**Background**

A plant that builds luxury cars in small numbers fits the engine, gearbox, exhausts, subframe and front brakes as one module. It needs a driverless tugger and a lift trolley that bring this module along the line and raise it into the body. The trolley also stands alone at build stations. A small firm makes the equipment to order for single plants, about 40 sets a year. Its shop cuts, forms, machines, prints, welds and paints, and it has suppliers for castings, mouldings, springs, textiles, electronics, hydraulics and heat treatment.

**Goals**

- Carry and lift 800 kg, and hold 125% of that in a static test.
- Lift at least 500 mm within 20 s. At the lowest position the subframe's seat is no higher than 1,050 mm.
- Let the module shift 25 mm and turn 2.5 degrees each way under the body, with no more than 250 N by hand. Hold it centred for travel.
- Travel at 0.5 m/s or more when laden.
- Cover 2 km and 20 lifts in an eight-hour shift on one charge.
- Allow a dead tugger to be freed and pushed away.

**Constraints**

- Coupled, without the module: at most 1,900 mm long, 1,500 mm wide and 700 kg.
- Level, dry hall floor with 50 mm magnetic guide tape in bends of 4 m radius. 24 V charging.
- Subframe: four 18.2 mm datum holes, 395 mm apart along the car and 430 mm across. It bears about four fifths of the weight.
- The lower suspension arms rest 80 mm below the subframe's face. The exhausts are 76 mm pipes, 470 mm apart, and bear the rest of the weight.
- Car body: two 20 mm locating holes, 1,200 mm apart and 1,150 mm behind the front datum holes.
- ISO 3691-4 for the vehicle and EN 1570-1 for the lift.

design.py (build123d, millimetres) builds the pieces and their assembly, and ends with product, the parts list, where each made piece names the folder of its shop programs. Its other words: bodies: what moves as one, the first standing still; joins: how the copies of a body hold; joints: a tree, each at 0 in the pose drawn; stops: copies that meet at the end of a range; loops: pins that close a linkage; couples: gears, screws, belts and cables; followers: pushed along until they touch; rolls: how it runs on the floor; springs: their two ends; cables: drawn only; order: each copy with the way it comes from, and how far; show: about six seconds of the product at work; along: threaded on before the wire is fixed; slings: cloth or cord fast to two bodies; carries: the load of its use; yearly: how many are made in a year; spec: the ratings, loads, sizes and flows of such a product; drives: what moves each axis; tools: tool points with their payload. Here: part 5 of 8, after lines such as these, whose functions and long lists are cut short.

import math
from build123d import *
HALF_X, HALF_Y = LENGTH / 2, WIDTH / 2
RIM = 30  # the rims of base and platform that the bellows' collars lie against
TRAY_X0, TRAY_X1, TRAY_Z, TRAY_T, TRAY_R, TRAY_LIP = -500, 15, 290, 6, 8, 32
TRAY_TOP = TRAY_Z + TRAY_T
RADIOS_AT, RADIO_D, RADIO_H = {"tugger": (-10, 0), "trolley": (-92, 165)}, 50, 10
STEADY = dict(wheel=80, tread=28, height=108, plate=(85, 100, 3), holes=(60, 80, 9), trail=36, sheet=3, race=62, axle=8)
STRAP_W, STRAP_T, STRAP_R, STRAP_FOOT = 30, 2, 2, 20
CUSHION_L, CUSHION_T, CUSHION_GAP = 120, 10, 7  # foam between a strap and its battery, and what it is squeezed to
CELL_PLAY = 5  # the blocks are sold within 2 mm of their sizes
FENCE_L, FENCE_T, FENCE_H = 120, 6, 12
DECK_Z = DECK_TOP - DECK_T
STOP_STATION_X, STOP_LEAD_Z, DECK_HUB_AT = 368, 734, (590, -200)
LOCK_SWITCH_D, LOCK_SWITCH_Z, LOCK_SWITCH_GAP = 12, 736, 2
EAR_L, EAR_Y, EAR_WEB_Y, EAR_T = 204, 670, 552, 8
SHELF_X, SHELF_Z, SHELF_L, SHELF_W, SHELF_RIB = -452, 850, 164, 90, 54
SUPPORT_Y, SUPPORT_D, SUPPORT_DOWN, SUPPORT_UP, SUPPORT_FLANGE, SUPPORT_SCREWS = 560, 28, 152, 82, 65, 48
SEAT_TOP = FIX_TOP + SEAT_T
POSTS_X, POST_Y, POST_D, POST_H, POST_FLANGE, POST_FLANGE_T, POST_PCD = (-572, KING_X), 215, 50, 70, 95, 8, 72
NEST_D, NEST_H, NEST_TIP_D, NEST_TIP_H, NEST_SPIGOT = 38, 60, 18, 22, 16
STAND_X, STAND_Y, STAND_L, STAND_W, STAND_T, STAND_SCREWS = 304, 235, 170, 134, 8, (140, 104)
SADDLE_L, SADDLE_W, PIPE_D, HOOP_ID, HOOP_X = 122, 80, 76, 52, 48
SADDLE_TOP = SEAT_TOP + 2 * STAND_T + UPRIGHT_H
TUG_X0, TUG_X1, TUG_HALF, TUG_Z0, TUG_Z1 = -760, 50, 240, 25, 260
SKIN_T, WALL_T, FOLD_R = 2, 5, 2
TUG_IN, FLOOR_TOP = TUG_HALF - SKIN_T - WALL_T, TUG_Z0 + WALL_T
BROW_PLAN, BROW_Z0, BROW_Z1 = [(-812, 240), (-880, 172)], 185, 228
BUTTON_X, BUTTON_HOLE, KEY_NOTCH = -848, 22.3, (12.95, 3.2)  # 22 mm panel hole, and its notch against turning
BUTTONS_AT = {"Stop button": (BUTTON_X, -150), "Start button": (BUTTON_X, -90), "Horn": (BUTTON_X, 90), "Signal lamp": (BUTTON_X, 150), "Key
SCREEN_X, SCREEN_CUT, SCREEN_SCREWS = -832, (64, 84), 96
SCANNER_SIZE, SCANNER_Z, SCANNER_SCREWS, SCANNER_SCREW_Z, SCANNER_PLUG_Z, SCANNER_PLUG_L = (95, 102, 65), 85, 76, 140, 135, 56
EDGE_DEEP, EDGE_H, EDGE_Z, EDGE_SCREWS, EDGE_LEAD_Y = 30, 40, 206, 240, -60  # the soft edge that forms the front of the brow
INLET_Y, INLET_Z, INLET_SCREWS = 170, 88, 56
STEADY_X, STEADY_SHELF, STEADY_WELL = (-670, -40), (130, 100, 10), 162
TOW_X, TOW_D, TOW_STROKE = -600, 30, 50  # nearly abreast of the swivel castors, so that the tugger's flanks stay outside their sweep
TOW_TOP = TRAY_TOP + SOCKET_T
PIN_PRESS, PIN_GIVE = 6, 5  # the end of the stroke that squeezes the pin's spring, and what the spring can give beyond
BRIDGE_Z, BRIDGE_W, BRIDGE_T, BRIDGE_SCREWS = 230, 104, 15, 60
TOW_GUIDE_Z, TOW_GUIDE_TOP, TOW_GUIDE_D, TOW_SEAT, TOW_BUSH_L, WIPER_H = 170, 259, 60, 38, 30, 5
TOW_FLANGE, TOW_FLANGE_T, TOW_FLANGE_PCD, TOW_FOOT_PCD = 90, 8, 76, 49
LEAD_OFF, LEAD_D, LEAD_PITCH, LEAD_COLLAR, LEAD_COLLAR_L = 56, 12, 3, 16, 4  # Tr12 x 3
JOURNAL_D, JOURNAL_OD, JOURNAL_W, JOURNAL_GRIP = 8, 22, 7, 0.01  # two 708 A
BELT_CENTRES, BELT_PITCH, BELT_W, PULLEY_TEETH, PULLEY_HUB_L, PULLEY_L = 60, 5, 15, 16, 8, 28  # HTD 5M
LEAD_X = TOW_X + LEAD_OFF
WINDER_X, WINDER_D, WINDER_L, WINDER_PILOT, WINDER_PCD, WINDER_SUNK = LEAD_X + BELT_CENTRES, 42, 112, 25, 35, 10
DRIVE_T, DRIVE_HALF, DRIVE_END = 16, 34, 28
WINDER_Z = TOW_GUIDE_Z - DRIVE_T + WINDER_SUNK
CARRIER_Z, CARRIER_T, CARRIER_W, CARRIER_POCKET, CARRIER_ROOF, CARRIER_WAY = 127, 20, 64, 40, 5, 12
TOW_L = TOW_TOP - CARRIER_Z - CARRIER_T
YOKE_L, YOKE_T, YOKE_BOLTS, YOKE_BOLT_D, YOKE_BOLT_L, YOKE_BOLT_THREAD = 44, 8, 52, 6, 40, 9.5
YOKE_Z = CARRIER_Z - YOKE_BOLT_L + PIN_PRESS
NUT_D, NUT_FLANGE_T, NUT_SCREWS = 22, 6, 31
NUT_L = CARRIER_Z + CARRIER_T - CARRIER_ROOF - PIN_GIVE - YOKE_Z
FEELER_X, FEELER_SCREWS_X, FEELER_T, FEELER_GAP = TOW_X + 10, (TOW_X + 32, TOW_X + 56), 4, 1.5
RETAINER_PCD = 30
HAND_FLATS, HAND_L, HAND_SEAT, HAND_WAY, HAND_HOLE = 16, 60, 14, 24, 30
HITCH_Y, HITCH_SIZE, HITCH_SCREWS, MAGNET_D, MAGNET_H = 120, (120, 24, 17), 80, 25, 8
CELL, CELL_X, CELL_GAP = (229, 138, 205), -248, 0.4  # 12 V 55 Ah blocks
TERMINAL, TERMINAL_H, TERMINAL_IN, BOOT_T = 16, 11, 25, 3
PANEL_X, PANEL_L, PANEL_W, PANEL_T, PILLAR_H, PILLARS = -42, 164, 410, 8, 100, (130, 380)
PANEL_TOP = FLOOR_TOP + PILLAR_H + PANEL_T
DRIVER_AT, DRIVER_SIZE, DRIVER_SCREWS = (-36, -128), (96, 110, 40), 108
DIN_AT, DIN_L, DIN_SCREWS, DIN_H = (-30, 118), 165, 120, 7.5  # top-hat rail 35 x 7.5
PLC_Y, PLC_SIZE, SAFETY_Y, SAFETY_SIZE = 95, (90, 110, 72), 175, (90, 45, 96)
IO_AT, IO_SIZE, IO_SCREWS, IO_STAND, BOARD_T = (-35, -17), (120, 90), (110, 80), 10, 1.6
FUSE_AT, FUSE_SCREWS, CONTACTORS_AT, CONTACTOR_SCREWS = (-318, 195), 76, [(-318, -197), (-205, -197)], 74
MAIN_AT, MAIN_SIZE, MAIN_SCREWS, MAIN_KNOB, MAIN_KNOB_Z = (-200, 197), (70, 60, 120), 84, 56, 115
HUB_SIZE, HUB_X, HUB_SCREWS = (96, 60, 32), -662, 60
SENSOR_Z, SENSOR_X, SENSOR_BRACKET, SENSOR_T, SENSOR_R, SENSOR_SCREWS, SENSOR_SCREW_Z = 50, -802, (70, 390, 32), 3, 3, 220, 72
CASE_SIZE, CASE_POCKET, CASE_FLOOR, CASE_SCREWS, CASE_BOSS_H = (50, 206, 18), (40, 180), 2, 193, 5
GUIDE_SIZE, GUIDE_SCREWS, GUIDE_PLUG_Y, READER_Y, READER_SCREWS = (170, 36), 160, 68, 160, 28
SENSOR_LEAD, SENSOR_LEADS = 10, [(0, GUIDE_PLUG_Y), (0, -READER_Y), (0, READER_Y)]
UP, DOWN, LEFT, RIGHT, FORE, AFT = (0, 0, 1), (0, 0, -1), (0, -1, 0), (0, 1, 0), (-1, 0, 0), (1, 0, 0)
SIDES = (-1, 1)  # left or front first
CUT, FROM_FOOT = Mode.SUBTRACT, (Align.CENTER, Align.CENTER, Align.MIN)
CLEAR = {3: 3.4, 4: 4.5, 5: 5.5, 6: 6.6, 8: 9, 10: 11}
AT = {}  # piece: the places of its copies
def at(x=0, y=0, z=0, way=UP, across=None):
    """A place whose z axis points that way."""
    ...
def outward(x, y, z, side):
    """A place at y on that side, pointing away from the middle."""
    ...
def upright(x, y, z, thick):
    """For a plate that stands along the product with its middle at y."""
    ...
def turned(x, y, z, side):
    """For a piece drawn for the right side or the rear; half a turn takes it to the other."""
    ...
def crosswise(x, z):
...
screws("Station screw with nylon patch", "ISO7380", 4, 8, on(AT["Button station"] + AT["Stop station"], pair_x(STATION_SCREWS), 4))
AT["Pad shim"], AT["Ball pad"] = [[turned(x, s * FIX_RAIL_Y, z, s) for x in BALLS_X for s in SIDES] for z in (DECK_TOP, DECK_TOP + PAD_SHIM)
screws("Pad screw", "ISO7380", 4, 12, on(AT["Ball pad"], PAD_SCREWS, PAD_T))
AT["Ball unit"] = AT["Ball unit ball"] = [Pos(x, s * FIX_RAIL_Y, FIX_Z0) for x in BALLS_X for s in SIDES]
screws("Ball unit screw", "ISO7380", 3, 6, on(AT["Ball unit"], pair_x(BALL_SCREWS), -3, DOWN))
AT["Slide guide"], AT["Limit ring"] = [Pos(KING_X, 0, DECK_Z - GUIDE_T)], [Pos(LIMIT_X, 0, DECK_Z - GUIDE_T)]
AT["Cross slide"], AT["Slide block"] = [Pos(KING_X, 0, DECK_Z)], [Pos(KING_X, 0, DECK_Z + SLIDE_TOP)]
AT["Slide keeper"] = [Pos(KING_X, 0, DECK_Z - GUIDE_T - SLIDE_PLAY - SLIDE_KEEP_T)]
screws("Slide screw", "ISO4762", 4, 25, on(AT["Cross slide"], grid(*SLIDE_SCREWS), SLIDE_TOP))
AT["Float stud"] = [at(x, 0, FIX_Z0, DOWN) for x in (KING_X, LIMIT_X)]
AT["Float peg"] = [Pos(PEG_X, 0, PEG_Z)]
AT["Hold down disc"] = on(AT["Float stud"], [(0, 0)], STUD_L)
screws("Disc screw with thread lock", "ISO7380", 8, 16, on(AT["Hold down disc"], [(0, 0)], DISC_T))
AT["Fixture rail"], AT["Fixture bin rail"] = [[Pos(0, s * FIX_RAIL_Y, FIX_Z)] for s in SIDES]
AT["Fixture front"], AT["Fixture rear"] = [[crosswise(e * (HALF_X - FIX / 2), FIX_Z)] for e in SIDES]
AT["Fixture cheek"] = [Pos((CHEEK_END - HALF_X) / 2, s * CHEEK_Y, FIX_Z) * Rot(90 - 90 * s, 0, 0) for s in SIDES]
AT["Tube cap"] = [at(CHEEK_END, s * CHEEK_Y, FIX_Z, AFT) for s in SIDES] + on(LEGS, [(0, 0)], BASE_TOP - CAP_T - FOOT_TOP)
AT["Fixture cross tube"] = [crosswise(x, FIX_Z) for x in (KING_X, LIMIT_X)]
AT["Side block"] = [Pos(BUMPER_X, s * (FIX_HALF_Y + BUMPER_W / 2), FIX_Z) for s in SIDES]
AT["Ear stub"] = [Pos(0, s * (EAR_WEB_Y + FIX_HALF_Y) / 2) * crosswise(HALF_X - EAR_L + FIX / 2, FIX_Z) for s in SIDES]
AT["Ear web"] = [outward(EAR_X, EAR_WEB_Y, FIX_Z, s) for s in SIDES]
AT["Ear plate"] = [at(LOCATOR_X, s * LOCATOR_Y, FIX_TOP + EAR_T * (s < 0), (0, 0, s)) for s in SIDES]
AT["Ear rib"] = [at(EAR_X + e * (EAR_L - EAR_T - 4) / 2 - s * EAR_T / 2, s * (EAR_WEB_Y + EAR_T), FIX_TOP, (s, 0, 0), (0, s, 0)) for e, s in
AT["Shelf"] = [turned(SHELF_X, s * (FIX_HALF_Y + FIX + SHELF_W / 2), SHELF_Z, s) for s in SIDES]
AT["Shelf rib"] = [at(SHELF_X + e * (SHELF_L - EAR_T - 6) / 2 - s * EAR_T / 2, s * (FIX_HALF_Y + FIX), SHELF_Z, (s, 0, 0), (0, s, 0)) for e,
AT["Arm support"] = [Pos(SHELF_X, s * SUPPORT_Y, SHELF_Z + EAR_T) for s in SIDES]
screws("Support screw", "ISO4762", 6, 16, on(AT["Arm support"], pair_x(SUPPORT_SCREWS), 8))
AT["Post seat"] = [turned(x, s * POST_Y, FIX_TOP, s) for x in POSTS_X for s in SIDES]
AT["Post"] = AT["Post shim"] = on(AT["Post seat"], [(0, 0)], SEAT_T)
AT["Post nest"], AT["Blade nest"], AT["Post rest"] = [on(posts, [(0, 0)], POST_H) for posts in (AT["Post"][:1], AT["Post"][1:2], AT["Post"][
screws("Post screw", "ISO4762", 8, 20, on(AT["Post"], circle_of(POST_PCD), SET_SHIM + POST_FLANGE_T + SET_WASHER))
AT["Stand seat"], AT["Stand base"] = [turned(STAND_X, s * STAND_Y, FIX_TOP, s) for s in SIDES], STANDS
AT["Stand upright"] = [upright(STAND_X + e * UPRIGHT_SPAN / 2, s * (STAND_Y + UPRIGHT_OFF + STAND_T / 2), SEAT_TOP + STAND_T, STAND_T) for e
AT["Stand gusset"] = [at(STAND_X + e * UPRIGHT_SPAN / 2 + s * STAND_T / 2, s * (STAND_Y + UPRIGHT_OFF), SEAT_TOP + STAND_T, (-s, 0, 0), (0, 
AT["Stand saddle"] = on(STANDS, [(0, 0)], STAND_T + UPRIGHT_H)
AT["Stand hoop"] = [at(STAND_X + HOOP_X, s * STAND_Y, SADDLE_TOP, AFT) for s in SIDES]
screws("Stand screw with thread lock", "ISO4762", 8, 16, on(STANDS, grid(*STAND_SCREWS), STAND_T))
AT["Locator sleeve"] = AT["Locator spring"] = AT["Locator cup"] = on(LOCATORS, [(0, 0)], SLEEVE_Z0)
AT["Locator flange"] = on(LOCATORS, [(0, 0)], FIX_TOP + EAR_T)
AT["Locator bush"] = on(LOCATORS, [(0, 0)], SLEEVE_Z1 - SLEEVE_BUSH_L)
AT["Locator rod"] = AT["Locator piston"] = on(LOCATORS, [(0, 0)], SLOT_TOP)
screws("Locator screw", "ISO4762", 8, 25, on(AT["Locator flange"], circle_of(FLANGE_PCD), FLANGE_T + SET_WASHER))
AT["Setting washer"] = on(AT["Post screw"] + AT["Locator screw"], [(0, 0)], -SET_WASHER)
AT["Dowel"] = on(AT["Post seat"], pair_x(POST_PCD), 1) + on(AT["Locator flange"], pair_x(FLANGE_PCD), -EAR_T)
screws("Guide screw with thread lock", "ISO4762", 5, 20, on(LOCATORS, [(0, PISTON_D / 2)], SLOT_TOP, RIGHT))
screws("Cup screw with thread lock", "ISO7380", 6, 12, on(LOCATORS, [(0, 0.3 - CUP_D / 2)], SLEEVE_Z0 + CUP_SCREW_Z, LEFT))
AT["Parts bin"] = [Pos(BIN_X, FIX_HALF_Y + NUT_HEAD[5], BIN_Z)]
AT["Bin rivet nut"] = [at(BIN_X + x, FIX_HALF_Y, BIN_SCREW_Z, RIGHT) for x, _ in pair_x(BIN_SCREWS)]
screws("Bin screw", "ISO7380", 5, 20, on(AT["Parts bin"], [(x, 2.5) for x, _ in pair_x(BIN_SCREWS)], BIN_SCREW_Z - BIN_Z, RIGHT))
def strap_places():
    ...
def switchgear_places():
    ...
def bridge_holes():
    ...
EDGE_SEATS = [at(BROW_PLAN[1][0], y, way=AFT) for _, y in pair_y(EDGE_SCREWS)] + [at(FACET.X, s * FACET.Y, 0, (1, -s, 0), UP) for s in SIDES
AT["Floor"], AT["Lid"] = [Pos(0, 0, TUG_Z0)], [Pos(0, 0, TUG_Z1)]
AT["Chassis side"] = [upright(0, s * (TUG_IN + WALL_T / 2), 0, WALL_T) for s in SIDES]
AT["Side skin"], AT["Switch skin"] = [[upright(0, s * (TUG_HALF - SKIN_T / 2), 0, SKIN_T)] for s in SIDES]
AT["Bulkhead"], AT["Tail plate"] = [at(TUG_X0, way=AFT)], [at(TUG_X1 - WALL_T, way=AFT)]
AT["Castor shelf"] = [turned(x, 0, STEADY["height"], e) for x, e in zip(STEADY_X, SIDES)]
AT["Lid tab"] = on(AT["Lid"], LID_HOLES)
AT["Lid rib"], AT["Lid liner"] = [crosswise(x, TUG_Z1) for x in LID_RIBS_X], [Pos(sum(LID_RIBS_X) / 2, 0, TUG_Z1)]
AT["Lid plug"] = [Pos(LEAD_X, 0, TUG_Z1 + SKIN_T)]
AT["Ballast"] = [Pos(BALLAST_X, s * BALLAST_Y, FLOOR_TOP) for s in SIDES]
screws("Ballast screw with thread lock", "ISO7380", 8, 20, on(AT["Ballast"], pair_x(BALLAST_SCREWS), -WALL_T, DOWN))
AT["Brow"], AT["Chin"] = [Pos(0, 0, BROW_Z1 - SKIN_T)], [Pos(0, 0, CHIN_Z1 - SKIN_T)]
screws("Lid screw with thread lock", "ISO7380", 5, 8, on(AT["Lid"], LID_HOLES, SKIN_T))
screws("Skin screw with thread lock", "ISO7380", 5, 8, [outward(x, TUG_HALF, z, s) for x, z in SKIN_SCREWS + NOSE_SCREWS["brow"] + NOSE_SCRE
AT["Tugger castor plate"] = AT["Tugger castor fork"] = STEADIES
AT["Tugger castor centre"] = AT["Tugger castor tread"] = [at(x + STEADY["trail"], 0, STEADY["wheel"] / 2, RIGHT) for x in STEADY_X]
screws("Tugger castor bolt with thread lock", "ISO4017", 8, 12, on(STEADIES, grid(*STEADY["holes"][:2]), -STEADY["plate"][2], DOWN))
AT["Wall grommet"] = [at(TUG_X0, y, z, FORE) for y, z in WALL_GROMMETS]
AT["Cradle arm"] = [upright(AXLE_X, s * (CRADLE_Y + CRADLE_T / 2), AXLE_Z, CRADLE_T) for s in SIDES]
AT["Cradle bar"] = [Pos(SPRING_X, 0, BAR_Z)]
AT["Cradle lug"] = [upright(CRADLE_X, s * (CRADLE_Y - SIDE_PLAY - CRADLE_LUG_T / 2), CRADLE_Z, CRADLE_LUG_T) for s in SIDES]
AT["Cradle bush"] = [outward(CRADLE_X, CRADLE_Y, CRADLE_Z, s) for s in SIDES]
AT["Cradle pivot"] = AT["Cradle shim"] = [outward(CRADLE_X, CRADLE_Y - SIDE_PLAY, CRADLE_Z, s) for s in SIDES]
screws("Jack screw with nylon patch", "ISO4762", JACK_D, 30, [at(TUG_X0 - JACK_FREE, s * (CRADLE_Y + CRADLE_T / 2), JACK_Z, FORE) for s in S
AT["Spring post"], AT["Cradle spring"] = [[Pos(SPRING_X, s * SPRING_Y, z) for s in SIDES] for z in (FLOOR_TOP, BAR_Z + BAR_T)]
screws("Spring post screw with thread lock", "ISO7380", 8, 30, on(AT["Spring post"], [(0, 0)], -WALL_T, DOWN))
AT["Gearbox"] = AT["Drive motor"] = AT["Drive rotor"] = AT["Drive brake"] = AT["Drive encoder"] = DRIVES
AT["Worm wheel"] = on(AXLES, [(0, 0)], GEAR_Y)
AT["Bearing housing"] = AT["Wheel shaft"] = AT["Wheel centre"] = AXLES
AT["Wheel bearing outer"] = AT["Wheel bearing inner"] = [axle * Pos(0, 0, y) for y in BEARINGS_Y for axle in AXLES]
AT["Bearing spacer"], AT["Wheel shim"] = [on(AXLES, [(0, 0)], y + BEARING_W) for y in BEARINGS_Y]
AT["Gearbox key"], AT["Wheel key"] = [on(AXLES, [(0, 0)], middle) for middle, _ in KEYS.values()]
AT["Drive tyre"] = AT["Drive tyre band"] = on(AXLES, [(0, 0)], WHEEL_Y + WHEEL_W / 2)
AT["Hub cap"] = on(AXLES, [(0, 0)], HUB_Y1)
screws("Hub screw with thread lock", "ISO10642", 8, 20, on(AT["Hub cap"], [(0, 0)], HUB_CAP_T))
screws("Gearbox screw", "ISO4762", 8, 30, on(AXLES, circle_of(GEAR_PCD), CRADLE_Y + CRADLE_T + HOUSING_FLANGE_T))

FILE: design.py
def make_lead_nut():
    """Its body guides the spring, and its end stops the carrier before the spring goes solid."""
    with BuildPart() as nut:
        barrel(NUT_D, 0, NUT_L)
        barrel(NUT_SCREWS + 9, -NUT_FLANGE_T, 0)
        holes(LEAD_D + 0.1, [(0, 0)])
        holes(CLEAR[4], pair_x(NUT_SCREWS))
    return nut.part


def make_lead_screw():
    """Hangs from its bearings, whose top is z = 0."""
    with BuildPart() as screw:
        low, high = YOKE_Z - NUT_FLANGE_T - TOW_STROKE - LEAD_COLLAR_L - TOW_GUIDE_Z, YOKE_Z + NUT_L - TOW_GUIDE_Z
        barrel(LEAD_D, low, -2 * JOURNAL_W)
        barrel(JOURNAL_D, -2 * JOURNAL_W, PULLEY_L + HAND_SEAT - 2)
        for z in (low, high):  # stop collars
            barrel(LEAD_COLLAR, z, z + LEAD_COLLAR_L)
    return screw.part


def make_drive_plate():
    """Hangs under the pin's guide at z = 0, and carries the lead screw and its motor."""
    lead, winder = LEAD_X - TOW_X, WINDER_X - TOW_X
    with BuildPart() as carrier:
        block(-DRIVE_HALF, winder + DRIVE_END, -DRIVE_HALF, DRIVE_HALF, -DRIVE_T, 0, 8)
        holes(TOW_D + 4, [(0, 0)])
        holes(CLEAR[5], circle_of(TOW_FOOT_PCD))
        holes(JOURNAL_OD - 3, [(lead, 0)])
        barrel(JOURNAL_OD - JOURNAL_GRIP, -2 * JOURNAL_W, 0, CUT, Pos(lead, 0))
        holes(WINDER_PILOT, [(winder, 0)])
        barrel(WINDER_D + 2, -DRIVE_T, WINDER_SUNK - DRIVE_T, CUT, Pos(winder, 0))
        holes(CLEAR[4], [(winder + x, y) for x, y in circle_of(WINDER_PCD)])
        bores(5, [(x - TOW_X, DRIVE_HALF, -DRIVE_T / 2) for x in FEELER_SCREWS_X], LEFT, 10)
        holes(4, [(lead + x, y) for x, y in circle_of(RETAINER_PCD)[::3]])
    return carrier.part


def make_bearing_washer():
    """Laps the lead screw's upper bearing, and so closes its seat."""
    return ring(12, 4.3, 0, 1)


def make_screw_bearing_outer():
    return bearing_outer(JOURNAL_OD, 12.5, JOURNAL_W)


def make_screw_bearing_inner():
    return ring(12.5, JOURNAL_D, 0, JOURNAL_W)


WINDER_TAPS = taps(4, [(x, y, 0) for x, y in circle_of(WINDER_PCD)], DOWN, 8)


def make_pin_motor():
    with BuildPart() as motor:
        barrel(WINDER_D, -48, 0)  # planetary stage
        barrel(WINDER_D - 3, -WINDER_L, -48)
        barrel(WINDER_PILOT - 0.1, 0, 2)
        barrel(JOURNAL_D + 0.06, -30, 2, CUT)
        barrel(20, -24, -12, CUT)
        cut_taps(WINDER_TAPS)
    return motor.part


def make_pin_motor_shaft():
    with BuildPart() as shaft:
        barrel(JOURNAL_D, -29, TOW_GUIDE_Z + PULLEY_L - WINDER_Z)
        barrel(19, -23.9, -12.1)
    return shaft.part


def make_hand_drive():
    """The nut that clamps the lead screw in its bearings. A ratchet reaches it from the front, between the tongue's ribs: 17 turns draw the pin of a dead tugger."""
    with BuildPart() as bar:
        with BuildSketch():
            RegularPolygon(HAND_FLATS / 2, 6, major_radius=False)
        extrude(amount=HAND_L)
        barrel(JOURNAL_D, 0, HAND_SEAT, CUT)
        bores(4, [(0, HAND_FLATS / 2, HAND_SEAT / 2)], LEFT, HAND_FLATS / 2)
    return bar.part


def make_hitch_sensor():
    """Reads where the trolley's magnet stands along it, and so the angle about the tow pin."""
    dx, dy, high = HITCH_SIZE
    with BuildPart() as sensor:
        slab(dx, dy, 0, high, 3)
        holes(CLEAR[4], pair_x(HITCH_SCREWS))
        bores(8, [(x, y, high) for x, y in pair_x(HITCH_SCREWS)], DOWN, high - 8)
    return sensor.part


PULLEY_R = PULLEY_TEETH * BELT_PITCH / (2 * math.pi)
PULLEY_TAPS = [{"male": False, "d": 4, "pitch": 0.7, "from": [0, JOURNAL_D / 2, PULLEY_HUB_L / 2], "to": [0, 8.5, PULLEY_HUB_L / 2]}]


def make_pulley():
    with BuildPart() as pulley:
        barrel(12, 0, 1)  # bears on the inner ring alone
        barrel(17, 1, PULLEY_HUB_L)
        with BuildSketch(Plane.XY.offset(PULLEY_HUB_L)):
            Circle(PULLEY_R - 0.57)
            with PolarLocations(PULLEY_R - 1.2, PULLEY_TEETH):
                Circle(1.55, mode=CUT)
        extrude(amount=PULLEY_L - PULLEY_HUB_L)
        for z in (PULLEY_HUB_L, PULLEY_L - 1.5):
            barrel(28, z, z + 1.5)
        holes(JOURNAL_D, [(0, 0)])
        bores(4, [(0, 0, PULLEY_HUB_L / 2)], RIGHT, 9)
    return pulley.part


def make_pulley_set_screw_with_thread_lock():
    return set_screw(4, 4)


def make_pin_belt():
    with BuildPart() as belt:
        with BuildSketch():
            SlotCenterToCenter(BELT_CENTRES, 2 * (PULLEY_R + 1.17))
            SlotCenterToCenter(BELT_CENTRES, 2 * (PULLEY_R - 0.57), mode=CUT)
            with GridLocations(BELT_PITCH, 2 * (PULLEY_R - 1.1), BELT_CENTRES // BELT_PITCH + 1, 2):
                Circle(1.4)
            for e in SIDES:
                with Locations((e * BELT_CENTRES / 2, 0)):
                    with PolarLocations(PULLEY_R - 1.1, PULLEY_TEETH // 2, -90 * e, 180):
                        Circle(1.4)
        extrude(amount=BELT_W / 2, both=True)
    return belt.part


# the switches see: the carrier down; the carrier raised as far as the socket's cap, but not beyond; the yoke up
# the third also sees the lowered carrier, which leaves it as the pin of a tugger running light reaches the funnel's height
FEELERS = [(FEELER_X, CARRIER_Z + PIN_PRESS - TOW_STROKE + 2), (FEELER_X, CARRIER_Z + 1), (LEAD_X, YOKE_Z + YOKE_T - 2)]


def make_switch_bracket():
    with BuildPart() as bracket:
        block(FEELER_X - 11, LEAD_X + 11, FEELERS[0][1] - 11, TOW_GUIDE_Z, 0, FEELER_T, 3)
        holes(CLEAR[5], [(x, TOW_GUIDE_Z - DRIVE_T / 2) for x in FEELER_SCREWS_X])
        holes(8, FEELERS)
    return bracket.part


def make_pin_switch():
    return proximity_switch(8, 26)


def make_pin_switch_nut():
    return plain_nut(8, 13, 4)


TOW_AXIS = [Pos(TOW_X, 0)]
AT["Bridge"] = on(TOW_AXIS, [(0, 0)], BRIDGE_Z)
screws("Bridge screw with thread lock", "ISO7380", 8, 16, [outward(x, TUG_IN + WALL_T, z, s) for x, z in bridge_holes() for s in SIDES])
AT["Pin guide"] = AT["Drive plate"] = on(TOW_AXIS, [(0, 0)], TOW_GUIDE_Z)
screws("Pin guide screw", "ISO4762", 6, 20, on(AT["Bridge"], circle_of(TOW_FLANGE_PCD), BRIDGE_T + TOW_FLANGE_T))
AT["Pin bush"] = [Pos(TOW_X, 0, z) for z in (TOW_GUIDE_Z, TOW_GUIDE_TOP - WIPER_H - TOW_BUSH_L)]
AT["Pin wiper"], AT["Tow pin"] = [Pos(TOW_X, 0, TOW_GUIDE_TOP - WIPER_H)], [Pos(TOW_X, 0, TOW_TOP - TOW_L)]

AT["Pin carrier"], AT["Pin spring"] = [Pos(TOW_X, 0, CARRIER_Z)], [Pos(LEAD_X, 0, YOKE_Z + YOKE_T)]
screws("Tow pin screw with thread lock", "ISO10642", 10, 40, on(AT["Pin carrier"], [(0, 0)], 0, DOWN))
AT["Yoke bolt"] = [at(LEAD_X, y, CARRIER_Z, DOWN) for _, y in pair_y(YOKE_BOLTS)]
AT["Lead nut"] = AT["Nut yoke"] = [Pos(LEAD_X, 0, YOKE_Z)]
AT["Lead screw"] = [Pos(LEAD_X, 0, TOW_GUIDE_Z)]
screws("Lead nut screw", "ISO7380", 4, 12, on(AT["Lead nut"], pair_x(NUT_SCREWS), -NUT_FLANGE_T, DOWN))
screws("Drive plate screw", "ISO4762", 5, 25, on(AT["Drive plate"], circle_of(TOW_FOOT_PCD), -DRIVE_T, DOWN))
AT["Screw bearing outer"] = AT["Screw bearing inner"] = [Pos(LEAD_X, 0, TOW_GUIDE_Z - k * JOURNAL_W) for k in (2, 1)]
AT["Bearing washer"] = on(AT["Lead screw"], circle_of(RETAINER_PCD)[::3])
screws("Bearing screw with thread lock", "ISO7380", 4, 12, on(AT["Bearing washer"], [(0, 0)], 1))
AT["Pin motor"] = AT["Pin motor shaft"] = [Pos(WINDER_X, 0, WINDER_Z)]
screws("Pin motor screw", "ISO7380", 4, 12, on(AT["Pin motor"], circle_of(WINDER_PCD), DRIVE_T - WINDER_SUNK))
AT["Pulley"] = [Pos(x, 0, TOW_GUIDE_Z) for x in (LEAD_X, WINDER_X)]
AT["Hand drive"], AT["Hitch sensor"] = [Pos(LEAD_X, 0, TOW_GUIDE_Z + PULLEY_L)], [Pos(TOW_X, HITCH_Y, BRIDGE_Z + BRIDGE_T)]
screws("Hitch sensor screw", "ISO4762", 4, 16, on(AT["Hitch sensor"], pair_x(HITCH_SCREWS), 8))
AT["Pulley set screw with thread lock"] = on(AT["Pulley"], [(0, JOURNAL_D / 2 + 4)], PULLEY_HUB_L / 2, RIGHT) + on(AT["Hand drive"], [(0, JOURNAL_D / 2 + 4)], HAND_SEAT / 2, RIGHT)
AT["Pin belt"] = [Pos((LEAD_X + WINDER_X) / 2, 0, TOW_GUIDE_Z + (PULLEY_HUB_L + PULLEY_L) / 2)]
AT["Switch bracket"] = [upright(0, DRIVE_HALF + FEELER_T / 2, 0, FEELER_T)]
screws("Switch bracket screw", "ISO4762", 5, 12, [at(x, DRIVE_HALF + FEELER_T, TOW_GUIDE_Z - DRIVE_T / 2, RIGHT) for x in FEELER_SCREWS_X])
AT["Pin switch"], AT["Pin switch nut"] = [[at(x, y, z, RIGHT) for x, z in FEELERS] for y in (CARRIER_W / 2 + FEELER_GAP, DRIVE_HALF + FEELER_T)]


# ------------------------------------------------------------------ tugger: electrics
def make_drive_battery():
    return battery(CELL)


def make_terminal_boot():
    """Pushed over a battery's post and its lug; the lead leaves toward +x."""
    with BuildPart() as boot:
        slab(TERMINAL + 2 * BOOT_T, TERMINAL + 2 * BOOT_T, 0, TERMINAL_H + BOOT_T, 2 + BOOT_T)
        fillet(boot.edges().group_by(Axis.Z)[-1], 2)
        slab(TERMINAL, TERMINAL, 0, TERMINAL_H, 2, CUT)
        bores(8.4, [(0, 0, 6)], AFT, TERMINAL)
    return boot.part


def make_drive_battery_fence():
    return make_lift_battery_fence()


def make_drive_battery_strap():
    return battery_strap(2 * CELL[1] + CELL_GAP, CELL[2] + CUSHION_GAP)


PILLAR_TAPS = taps(6, [(0, 0, 0)], UP, 15) + taps(6, [(0, 0, PILLAR_H)], DOWN, 15)
BOARD_TAPS = taps(3, [(0, 0, IO_STAND)], DOWN, 7.5)


def make_panel_pillar():
    with BuildPart() as post:
        hexagon(10, 0, PILLAR_H)
        cut_taps(PILLAR_TAPS)
    return post.part


def make_board_pillar():
    with BuildPart() as post:
        hexagon(5.5, 0, IO_STAND)
        barrel(3, -6, 0)
        cut_taps(BOARD_TAPS)
    return post.part


def make_panel():
    """Thick aluminium: it is the motor driver's heat sink."""
    with BuildPart() as panel:
        slab(PANEL_L, PANEL_W, 0, PANEL_T, 6)
        holes(CLEAR[6], grid(*PILLARS))
        holes(5, [(DRIVER_AT[0] - PANEL_X + x, DRIVER_AT[1]) for x, _ in pair_x(DRIVER_SCREWS)] + [(DIN_AT[0] - PANEL_X, DIN_AT[1] + y) for _, y in pair_y(DIN_SCREWS)])
        holes(3, [(IO_AT[0] - PANEL_X + x, IO_AT[1] + y) for x, y in grid(*IO_SCREWS)])
    return panel.part


def footed(dx, dy, high, span):
    """Adds a case with a screw lug at each end."""
    slab(dx, dy, 0, high, 3)
    slab(span + 12, min(dy - 8, 30), 0, 4, 2)
    holes(CLEAR[5], pair_x(span))


def make_motor_driver():
    dx, dy, high = DRIVER_SIZE
    with BuildPart() as driver:
        footed(dx, dy, high, DRIVER_SCREWS)
        for k in range(4):  # cooling fins
            block(8 + 10 * k, 14 + 10 * k, -dy, dy, high - 16, high, mode=CUT)
    return driver.part


def make_main_switch():
    """Cuts the battery off without a tool, coupled or not. Its handle stands out of the right skin, and takes a padlock."""
    handle, skin = at(0, 0, MAIN_KNOB_Z - FLOOR_TOP, RIGHT), TUG_HALF - MAIN_AT[1]
    with BuildPart() as switch:
        footed(*MAIN_SIZE, MAIN_SCREWS)
        barrel(MAIN_KNOB, 0, skin + 2, place=handle)
        add(handle * Pos(0, 0, skin) * plate(oblong(-24, 24, -6, 6), 20, 4))
        bores(8, [(12, skin + 12, 0)], UP, MAIN_SIZE[2])
    return switch.part


def make_main_fuse():
    with BuildPart() as holder:
        footed(62, 30, 30, FUSE_SCREWS)
    return holder.part


def make_contactor():
    with BuildPart() as contactor:
        footed(60, 50, 70, CONTACTOR_SCREWS)
    return contactor.part


def make_din_rail():
    with BuildPart() as rail:
        slab(27, DIN_L, 0, DIN_H)
        slab(35, DIN_L, DIN_H - 1, DIN_H)
        slab(25, DIN_L, 1, DIN_H, mode=CUT)
        holes(CLEAR[5], pair_y(DIN_SCREWS))
    return rail.part


def rail_module(size):
    """Clips on the rail, whose top lies at z = 0."""
    dx, dy, high = size
    with BuildPart() as module:
        slab(dx, dy, -4, high - 18)
        slab(dx - 40, dy, 0, high)
        slab(35.1, dy, -1.05, 0, mode=CUT)
        slab(34, dy, -4, 0, mode=CUT)
    return module.part


def make_plc():
    return rail_module(PLC_SIZE)


def make_safety_controller():
    return rail_module(SAFETY_SIZE)


def make_interface_board():
    with BuildPart() as board:
        slab(*IO_SIZE, 0, BOARD_T)
        holes(3.2, grid(*IO_SCREWS))
    return board.part


def make_guide_board():
    with BuildPart() as board:
        slab(*GUIDE_SIZE, 0, BOARD_T)
        holes(3.2, pair_x(GUIDE_SCREWS))
    return board.part


def make_sensor_bracket():
    """Aluminium, so that it leaves the tape's field alone."""
    deep, wide, high = SENSOR_BRACKET
    edge = TUG_X0 - SENSOR_X - SENSOR_T - SENSOR_R
    with BuildPart() as bracket:
        block(TUG_X0 - SENSOR_X - deep, edge, -wide / 2, wide / 2, 0, SENSOR_T)
        flange(fold((edge, wide / 2), (edge, -wide / 2), 90, SENSOR_T, SENSOR_R), oblong(0, wide, 0, high - SENSOR_T - SENSOR_R), SENSOR_T)
        bores(CLEAR[5], [(TUG_X0 - SENSOR_X, y, SENSOR_SCREW_Z - SENSOR_Z) for _, y in pair_y(SENSOR_SCREWS)], FORE, SENSOR_T)
        holes(CLEAR[4], pair_y(CASE_SCREWS) + [(x, s * READER_Y) for s in SIDES for x, _ in pair_x(READER_SCREWS)])
        holes(SENSOR_LEAD, SENSOR_LEADS)
    return bracket.part


def make_sensor_bush():
    return flanged_bush(SENSOR_LEAD - 2, SENSOR_LEAD, SENSOR_T + 1.5, SENSOR_LEAD + 3, 1.5)


def make_guide_case():
    """Hangs under the bracket, whose underside at z = 0 closes it."""
    dx, dy, high = CASE_SIZE
    floor = CASE_FLOOR - high
    with BuildPart() as case:
        slab(dx, dy, -high, 0, 6)
        slab(*CASE_POCKET, floor + CASE_BOSS_H, 0, 5.5, CUT)
        slab(CASE_POCKET[0], GUIDE_SCREWS - 10, floor, 0, 5.5, CUT)
        holes(4, pair_y(CASE_SCREWS))
        holes(3, pair_y(GUIDE_SCREWS))
    return case.part


READER_TAPS = taps(4, [(x, 0, 0) for x, _ in pair_x(READER_SCREWS)], DOWN, 10)
SCANNER_TAPS = taps(5, [(0, y, SCANNER_SCREW_Z - SCANNER_Z) for _, y in pair_y(SCANNER_SCREWS)], FORE, 10)
EDGE_TAPS = [t for seat in EDGE_SEATS for t in taps(4, [tuple(seat.position)], tuple(-Plane(seat).z_dir), 8)]
INLET_TAPS = taps(5, [(0, y, 0) for _, y in pair_y(INLET_SCREWS)], UP, 10)


def make_marker_reader():
    with BuildPart() as reader:
        slab(42, 30, -18, 0, 4)
        cut_taps(READER_TAPS)
    return reader.part


def make_scanner():
    dx, dy, high = SCANNER_SIZE
    with BuildPart() as scanner:
        block(-dx, 0, -dy / 2, dy / 2, 0, high, 8)
        barrel(15, 0, SCANNER_PLUG_L, place=at(0, 0, SCANNER_PLUG_Z - SCANNER_Z, AFT))  # M12 socket with its straight plug
        cut_taps(SCANNER_TAPS)
    return scanner.part


def make_scanner_window():
    dx, _, high = SCANNER_SIZE
    with BuildPart() as window:
        cone(70, 88, high, high + 34, place=Pos(-dx / 2, 0))
        barrel(88, high + 34, high + 39, place=Pos(-dx / 2, 0))
    return window.part


def make_bumper_strip():
    """Foremost all across the nose. It backs the scanner when the tugger creeps to dock: from 0.1 m/s the train stops within 15 mm."""
    (side_x, side_y), (front_x, front_y) = BROW_PLAN
    outer = [(side_x - EDGE_DEEP * math.sqrt(2), side_y), (front_x - EDGE_DEEP, front_y + EDGE_DEEP * math.tan(math.radians(22.5)))]
    half = [*outer[::-1], *BROW_PLAN]
    with BuildPart() as strip:
        add(Pos(0, 0, -EDGE_H / 2) * plate(half + [(x, -y) for x, y in half[::-1]], EDGE_H, 0))
        chamfer([e for e in strip.edges() if abs(e.center().Z) > 1 and abs(e.center().Y) < side_y - 1 and max(-e.center().X - EDGE_DEEP / 2 + front_x, abs(e.center().Y) - e.center().X - EDGE_DEEP - side_y + side_x) > 0], 6)
        cut_taps(EDGE_TAPS)
    return strip.part


def make_link_radio():
    """Its stem takes a 22 mm hole."""
    with BuildPart() as radio:
        barrel(22, -36, 0)
        barrel(RADIO_D, 0, RADIO_H)
        fillet(radio.edges().sort_by(Axis.Z)[-1], 6)
    return radio.part


def make_charging_socket():
    with BuildPart() as socket:
        slab(44, INLET_SCREWS + 20, 0, 18, 5)
        barrel(28, -12, 0)
        cut_taps(INLET_TAPS)
    return socket.part


def panel_device(head, high):
    """For a 22 mm hole; its contacts lie in the threaded body."""
    with BuildPart() as device:
        barrel(22, -36, 0)
        barrel(29.5, 0, 7)
        barrel(head, 7, high)
        fillet(device.edges().sort_by(Axis.Z)[-1], min(high - 8, 9))
    return device.part


def make_stop_button():
    return panel_device(40, 26)


def make_start_button():
    return panel_device(23, 11)


def make_horn():
    return panel_device(28, 13)


def make_signal_lamp():
    return panel_device(26, 20)

def make_key_switch():
    with BuildPart() as switch:
        add(panel_device(19, 10))
        block(0, KEY_NOTCH[0] - 0.3, 0.2 - KEY_NOTCH[1] / 2, KEY_NOTCH[1] / 2 - 0.2, 0.2 - SKIN_T, 0)
        slab(8, 2, 4, 10, mode=CUT)
    return switch.part


def make_panel_nut():
    return ring(29, 22, 0, 6)


def make_touch_screen():
    with BuildPart() as screen:
        slab(SCREEN_CUT[0] + 12, SCREEN_SCREWS + 10, 0, 4, 5)
        slab(54, 72, 3.5, 4, mode=CUT)
        slab(SCREEN_CUT[0] - 1, SCREEN_CUT[1] - 1, -30, 0, 3)
        holes(CLEAR[3], pair_y(SCREEN_SCREWS))
    return screen.part


def make_screen_nut():
    return plain_nut(3, 5.5, 2.4)


def make_junction_box():
    with BuildPart() as box:
        slab(*HUB_SIZE[:2], 0, HUB_SIZE[2], 4)
        holes(CLEAR[5], pair_x(HUB_SCREWS))
    return box.part


SENSORS = [Pos(SENSOR_X, 0, SENSOR_Z)]
AT["Drive battery"] = [turned(CELL_X, s * (CELL[1] + CELL_GAP) / 2, FLOOR_TOP, s) for s in SIDES]
AT["Floor rib"], AT["Drive battery fence"] = [[crosswise(CELL_X + x, FLOOR_TOP)] for x, _ in pair_x(CELL[0] + FENCE_T + CELL_PLAY)]
AT["Terminal boot"] = [Pos(post.position) * Rot(0, 0, turn) for post, turn in zip(on(AT["Drive battery"], battery_posts(CELL), CELL[2]), (0, 90, -90, 90))]  # minus, both ends of the link, plus
AT["Drive battery strap"] = [crosswise(CELL_X, FLOOR_TOP + CELL[2] + CUSHION_GAP)]
AT["Battery cushion"] = on(AT["Lift battery strap"], [(0, 0)], -CUSHION_T) + on(AT["Drive battery strap"], pair_x(CELL[1]), -CUSHION_T)
screws("Drive strap screw with thread lock", "ISO7380", 5, 8, on([Pos(0, 0, FLOOR_TOP)], strap_places(), STRAP_T))
AT["Panel pillar"] = on([Pos(PANEL_X, 0, FLOOR_TOP)], grid(*PILLARS))
AT["Panel"] = [Pos(PANEL_X, 0, PANEL_TOP - PANEL_T)]
screws("Panel screw with thread lock", "ISO7380", 6, 16, on(AT["Panel"], grid(*PILLARS), PANEL_T) + on(AT["Panel pillar"], [(0, 0)], -WALL_T, DOWN))
AT["Motor driver"], AT["Din rail"] = [Pos(*DRIVER_AT, PANEL_TOP)], [Pos(*DIN_AT, PANEL_TOP)]
AT["Main switch"], AT["Main fuse"], AT["Contactor"] = [on([Pos(0, 0, FLOOR_TOP)], places) for places in ([MAIN_AT], [FUSE_AT], CONTACTORS_AT)]
screws("Driver screw", "ISO7380", 5, 12, on(AT["Motor driver"], pair_x(DRIVER_SCREWS), 4))
screws("Din rail screw with thread lock", "ISO7380", 5, 10, on(AT["Din rail"], pair_y(DIN_SCREWS), 1))
screws("Floor screw", "ISO7380", 5, 10, on([Pos(0, 0, FLOOR_TOP)], switchgear_places(), 4))
AT["PLC"], AT["Safety controller"] = [[Pos(DIN_AT[0], y, PANEL_TOP + DIN_H)] for y in (PLC_Y, SAFETY_Y)]
AT["Board pillar"], AT["Interface board"] = on([Pos(*IO_AT, PANEL_TOP)], grid(*IO_SCREWS)), [Pos(*IO_AT, PANEL_TOP + IO_STAND)]
screws("Interface board screw", "ISO7380", 3, 6, on(AT["Interface board"], grid(*IO_SCREWS), BOARD_T))
AT["Sensor bracket"] = AT["Guide case"] = SENSORS
screws("Sensor bracket screw with thread lock", "ISO7380", 5, 8, [at(TUG_X0 - SENSOR_T, y, SENSOR_SCREW_Z, FORE) for _, y in pair_y(SENSOR_SCREWS)])
AT["Guide board"] = [crosswise(SENSOR_X, SENSOR_Z - CASE_SIZE[2] + CASE_FLOOR + CASE_BOSS_H)]
screws("Guide board screw", "ISO7380", 3, 8, on(AT["Guide board"], pair_x(GUIDE_SCREWS), BOARD_T))
AT["Marker reader"], AT["Sensor bush"] = on(SENSORS, pair_y(2 * READER_Y)), on(SENSORS, SENSOR_LEADS, SENSOR_T)
screws("Sensor screw", "ISO7380", 4, 12, on(SENSORS, pair_y(CASE_SCREWS), SENSOR_T) + on(AT["Marker reader"], pair_x(READER_SCREWS), SENSOR_T))
AT["Scanner"] = AT["Scanner window"] = [Pos(TUG_X0, 0, SCANNER_Z)]
screws("Scanner screw", "ISO4762", 5, 12, [at(TUG_X0 + WALL_T, y, SCANNER_SCREW_Z, AFT) for _, y in pair_y(SCANNER_SCREWS)])
AT["Bumper strip"] = [Pos(0, 0, EDGE_Z)]
screws("Bumper screw", "ISO7380", 4, 8, [Pos(0, 0, EDGE_Z) * seat * Pos(0, 0, SKIN_T) for seat in EDGE_SEATS])
AT["Charging socket"] = [at(TUG_X1, INLET_Y, INLET_Z, AFT)]
screws("Charging socket screw", "ISO4762", 5, 12, on(AT["Charging socket"], pair_y(INLET_SCREWS), -WALL_T, DOWN))
AT.update({name: [Pos(*place, BROW_Z1)] for name, place in BUTTONS_AT.items()})
AT["Link radio"] = [Pos(*RADIOS_AT["tugger"], TUG_Z1 + SKIN_T), at(*RADIOS_AT["trolley"], TRAY_Z, DOWN)]
AT["Panel nut"] = [at(*place, BROW_Z1 - SKIN_T, DOWN) for place in BUTTONS_AT.values()] + [at(*RADIOS_AT["tugger"], TUG_Z1, DOWN), Pos(*RADIOS_AT["trolley"], TRAY_TOP)]
AT["Sensor bush"] += [at(e * (HALF_X - RIM), 0, LOCK_SWITCH_Z, (-e, 0, 0)) for e in SIDES]
AT["Touch screen"] = [Pos(SCREEN_X, 0, BROW_Z1)]
screws("Screen screw", "ISO7380", 3, 10, on(AT["Touch screen"], pair_y(SCREEN_SCREWS), 4))
AT["Screen nut"] = on(AT["Touch screen"], pair_y(SCREEN_SCREWS), -SKIN_T, DOWN)
AT["Junction box"] = [crosswise(HUB_X, STEADY["height"] + STEADY_SHELF[2]), at(*DECK_HUB_AT, DECK_Z, DOWN, RIGHT)]
screws("Junction box screw", "ISO7380", 5, 40, on(AT["Junction box"][:1], pair_x(HUB_SCREWS), HUB_SIZE[2]))
screws("Deck box screw with nylon patch", "ISO7380", 5, 35, on(AT["Junction box"][1:], pair_x(HUB_SCREWS), HUB_SIZE[2]))


# ------------------------------------------------------------------ the load: a car's front powertrain module
CRANK_Z, BLOCK_X0, BLOCK_X1, BANK, BANK_W, BANK_H, CAM_COVER_H = 1265, -770, -290, 45, 230, 395, 75
NEST_TOP, SUB_H, PIPE_Z = SEAT_TOP + POST_H + NEST_H, 60, SADDLE_TOP + PIPE_D / 2
HUB_AT, BRAKE_D, BRAKE_T, STRUT_Y, STRUT_TOP = (-465, 800, 1090), 400, 36, 520, 1510
CRANK_AXIS = at(0, 0, CRANK_Z, AFT)
BANKS = [Pos(0, 0, CRANK_Z) * Rot(-s * BANK, 0, 0) for s in SIDES]
VALLEY_Z, PLENUM_TOP = CRANK_Z + 365, 1765


def duct(*stations):
    """Adds a mitred run through (x, y, z, diameter) that ends along x."""
    points = [Vector(station[:3]) for station in stations]
    runs = [(b - a).normalized() for a, b in zip(points, points[1:])]
    ways = [runs[0], *[a + b for a, b in zip(runs, runs[1:-1])], Vector(AFT), Vector(AFT)]
    add(Solid.make_loft([Wire.make_circle(d / 2, Plane(p, way.cross(Vector(UP)), way)) for p, way, (*_, d) in zip(points, ways, stations)], ruled=True))


def hose(d, bend, *corners):
    with BuildLine() as way:
        FilletPolyline(*corners, radius=bend)
    path = way.wire()
    return Solid.sweep(Face(Wire.make_circle(d / 2, Plane(path @ 0, z_dir=path % 0))), path)


def make_load_subframe():
    """With its lower arms, knuckles and spring forks; datum holes take the nests' tips."""
    x, y, z = HUB_AT
    arm = SHELF_Z + EAR_T + SUPPORT_UP
    with BuildPart() as frame:
        block(BLOCK_X0 + 60, POSTS_X[1] + 50, -340, 340, NEST_TOP, NEST_TOP + SUB_H, 70)
        block(POSTS_X[0] + 70, POSTS_X[1] - 70, -150, 150, NEST_TOP, NEST_TOP + SUB_H, 40, CUT)
        for s in SIDES:
            add(upright(0, s * 310, NEST_TOP + 20, 60) * plate([(-700, 0), (-200, 0), (-270, 80), (-400, 135), (-640, 135)], 60, 30))
            add(at(x - 35, way=AFT) * plate([(s * u, v) for u, v in ((330, NEST_TOP + 50), (330, NEST_TOP), (480, arm), (y - 20, arm), (y - 20, arm + 40), (490, arm + 40))], 70, 8))
            block(x - 45, x + 45, *sorted((s * (y - 60), s * y)), arm + 10, z + 170, 20)
            add(upright(x - 60, s * STRUT_Y, arm + 20, 40) * plate([(-22, 0), (50, 0), (60, 300), (40, STRUT_TOP - arm - 20), (-35, STRUT_TOP - arm - 20), (-65, 300)], 40, 12))
        bores(NEST_TIP_D + 0.2, [(px, s * POST_Y, NEST_TOP) for px in POSTS_X for s in SIDES], UP, NEST_TIP_H + 3)
    return frame.part

def make_load_engine():
    with BuildPart() as engine:
        block(BLOCK_X0, BLOCK_X1, -170, 170, NEST_TOP + SUB_H, CRANK_Z + 60, 25)
        block(BLOCK_X0 + 20, BLOCK_X1 - 20, -190, 190, CRANK_Z, VALLEY_Z, 20)
        for bank in BANKS:
            add(bank * plate(oblong(BLOCK_X0, BLOCK_X1, -BANK_W / 2, BANK_W / 2), BANK_H, 25))
        for d, y, z in ((180, 0, 0), (120, -150, 190), (120, 150, 190), (90, 0, 270)):  # belt pulleys
            barrel(d, BLOCK_X0 - 45, BLOCK_X0 + 25, place=at(0, y, CRANK_Z + z, AFT))
    return engine.part


def make_load_cam_cover():
    with BuildPart() as cover:
        block(BLOCK_X0 + 40, BLOCK_X1, 12 - BANK_W / 2, BANK_W / 2 - 12, BANK_H, BANK_H + CAM_COVER_H, 30)
        fillet(cover.edges().group_by(Axis.Z)[-1], 24)
        for k in range(4):  # ignition coils
            barrel(46, BANK_H, BANK_H + CAM_COVER_H + 14, place=Pos(BLOCK_X0 + 110 + 100 * k, 0))
    return cover.part


def make_load_intake():
    with BuildPart() as intake:
        block(BLOCK_X0 + 20, BLOCK_X1 - 30, -150, 150, VALLEY_Z, PLENUM_TOP, 50)
        fillet(intake.edges().group_by(Axis.Z)[-1], 35)
        block(BLOCK_X0 + 30, BLOCK_X0 + 130, -125, 0, PLENUM_TOP - 40, PLENUM_TOP + 50, 12)  # the inverter's terminal box
        add(hose(32, 45, (BLOCK_X0 + 40, -95, PLENUM_TOP + 28), (-870, -95, PLENUM_TOP + 28), (-870, -190, 1590)))
        add(hose(44, 45, (-440, -100, 1725), (-440, -225, 1725), (-440, -225, 1855), (-440, 0, 1855), (-440, 0, PLENUM_TOP - 10)))
    return intake.part


def make_load_gearbox():
    """Motor housing, bell, case and tail, on the rear cross member."""
    outline = [(BLOCK_X1, 0), (BLOCK_X1, 225), (-120, 225), (-20, 165), (130, 150), (420, 118), (440, 92), (570, 92), (575, 74), (720, 70), (725, 36), (765, 36), (765, 56), (790, 56), (790, 0)]
    with BuildPart() as case:
        with BuildSketch(Plane.XZ):
            with Locations((0, CRANK_Z)):
                Polygon(*outline, align=None)
        revolve(axis=Axis((0, 0, CRANK_Z), AFT))
        for x, d in ((BLOCK_X1, 474), (-140, 474), (120, 326), (420, 250), (560, 204)):  # flanges
            barrel(d, x, x + 18, place=CRANK_AXIS)
        for k in range(12):  # ribs
            add(CRANK_AXIS * Rot(0, 0, 30 * k + 15) * Pos(0, 0, BLOCK_X1 + 5) * plate(oblong(200, 234, -5, 5), 155, 0))
        block(20, 420, -140, 140, CRANK_Z - 160, CRANK_Z - 60, 30)  # oil pan
        add(at(460, way=AFT) * plate([(-260, 1135), (-200, 1045), (200, 1045), (260, 1135), (90, 1135), (60, 1200), (-60, 1200), (-90, 1135)], 150, 10))
        block(-255, -150, -150, -30, CRANK_Z + 150, CRANK_Z + 240, 10)  # the motor's terminal box
        block(BLOCK_X1 - 1, POSTS_X[1] + 51, -341, 341, NEST_TOP, NEST_TOP + SUB_H + 5, mode=CUT)
    return case.part


def make_load_lead():
    """One of the three phases."""
    with BuildPart() as lead:
        add(hose(24, 130, (BLOCK_X0 + 130, 0, PLENUM_TOP + 25), (-200, 0, PLENUM_TOP + 25), (-200, 0, CRANK_Z + 240)))
    return lead.part


def make_load_right_exhaust():
    """From its head through turbine, catalyst and flexible joint to the stand's hoop."""
    tail = at(0, STAND_Y, PIPE_Z, AFT)
    with BuildPart() as pipe:
        barrel(90, -690, -370, place=at(0, 345, 1370, AFT))
        for x in (-660, -400):
            barrel(50, 0, 30, place=BANKS[1] * at(x, BANK_W / 2, 310, RIGHT))
        duct((-590, 350, 1362, 64), (-515, 360, 1312, 130), (-330, 345, 1255, 130), (-255, 320, 1222, 84), (-75, STAND_Y + 8, PIPE_Z + 45, PIPE_D), (-25, STAND_Y, PIPE_Z, PIPE_D), (0, STAND_Y, PIPE_Z, PIPE_D))
        for d, x0, x1 in ((106, -15, 105), (PIPE_D, 50, STAND_X + HOOP_X), (106, 135, 235)):
            barrel(d, x0, x1, place=tail)
    return pipe.part


def make_load_left_exhaust():
    with BuildPart() as pipe:
        add(make_load_right_exhaust().mirror(Plane.XZ))
    return pipe.part


def make_load_brake_disc():
    with BuildPart() as disc:
        barrel(150, 0, 20)
        barrel(BRAKE_D, 14, 14 + BRAKE_T)
        barrel(215, 20, 72)
        barrel(70, 72, 88)
        lead_in(disc, 4, (215, 72), (70, 88))
        barrel(44, 76, 88, CUT)
        with PolarLocations(65, 5):
            barrel(14, 52, 72, CUT)
    return disc.part


def make_load_caliper():
    with BuildPart() as caliper:
        with BuildSketch(Plane.XY.offset(-20)):
            with Locations((-30, 0)):
                Circle(BRAKE_D / 2)
            with Locations((-BRAKE_D / 2, 0)):
                RectangleRounded(130, 300, 20, mode=Mode.INTERSECT)
        extrude(amount=BRAKE_T + 68)
        barrel(BRAKE_D + 6, 14, 14 + BRAKE_T, CUT)
    return caliper.part


for name in ("Load subframe", "Load engine", "Load intake", "Load gearbox", "Load left exhaust", "Load right exhaust"):
    AT[name] = [Location()]
AT["Load cam cover"], AT["Load lead"] = BANKS, [Pos(0, y) for y in (-108, -78, -48)]
AT["Load brake disc"] = AT["Load caliper"] = [outward(*HUB_AT, s) for s in SIDES]


# ------------------------------------------------------------------ assembly
def placed(name, piece):
    return [place * piece for place in AT[name]]


if __name__ == "__main__":
    assembly = Compound(children=[
        *placed("Front left leg", make_front_left_leg()),  # Front left leg
        *placed("Tapped leg", make_tapped_leg()),  # Tapped leg
        *placed("Leg", make_leg()),  # Leg
        *placed("Buffer post", make_buffer_post()),  # Buffer post
        *placed("Steering buffer", make_steering_buffer()),  # Steering buffer
        *placed("Cord reel", make_cord_reel()),  # Cord reel
        *placed("Foot plate", make_foot_plate()),  # Foot plate
        *placed("Left rail", make_left_rail()),  # Left rail
        *placed("Right rail", make_right_rail()),  # Right rail
        *placed("Base end", make_base_end()),  # Base end
        *placed("Ledge", make_ledge()),  # Ledge
        *placed("Base lug", make_base_lug()),  # Base lug
        *placed("Tray", make_tray()),  # Tray
        *placed("Tongue rib", make_tongue_rib()),  # Tongue rib
        *placed("Track", make_track()),  # Track
        *placed("Track stop", make_track_stop()),  # Track stop
        *placed("Landing post", make_landing_post()),  # Landing post
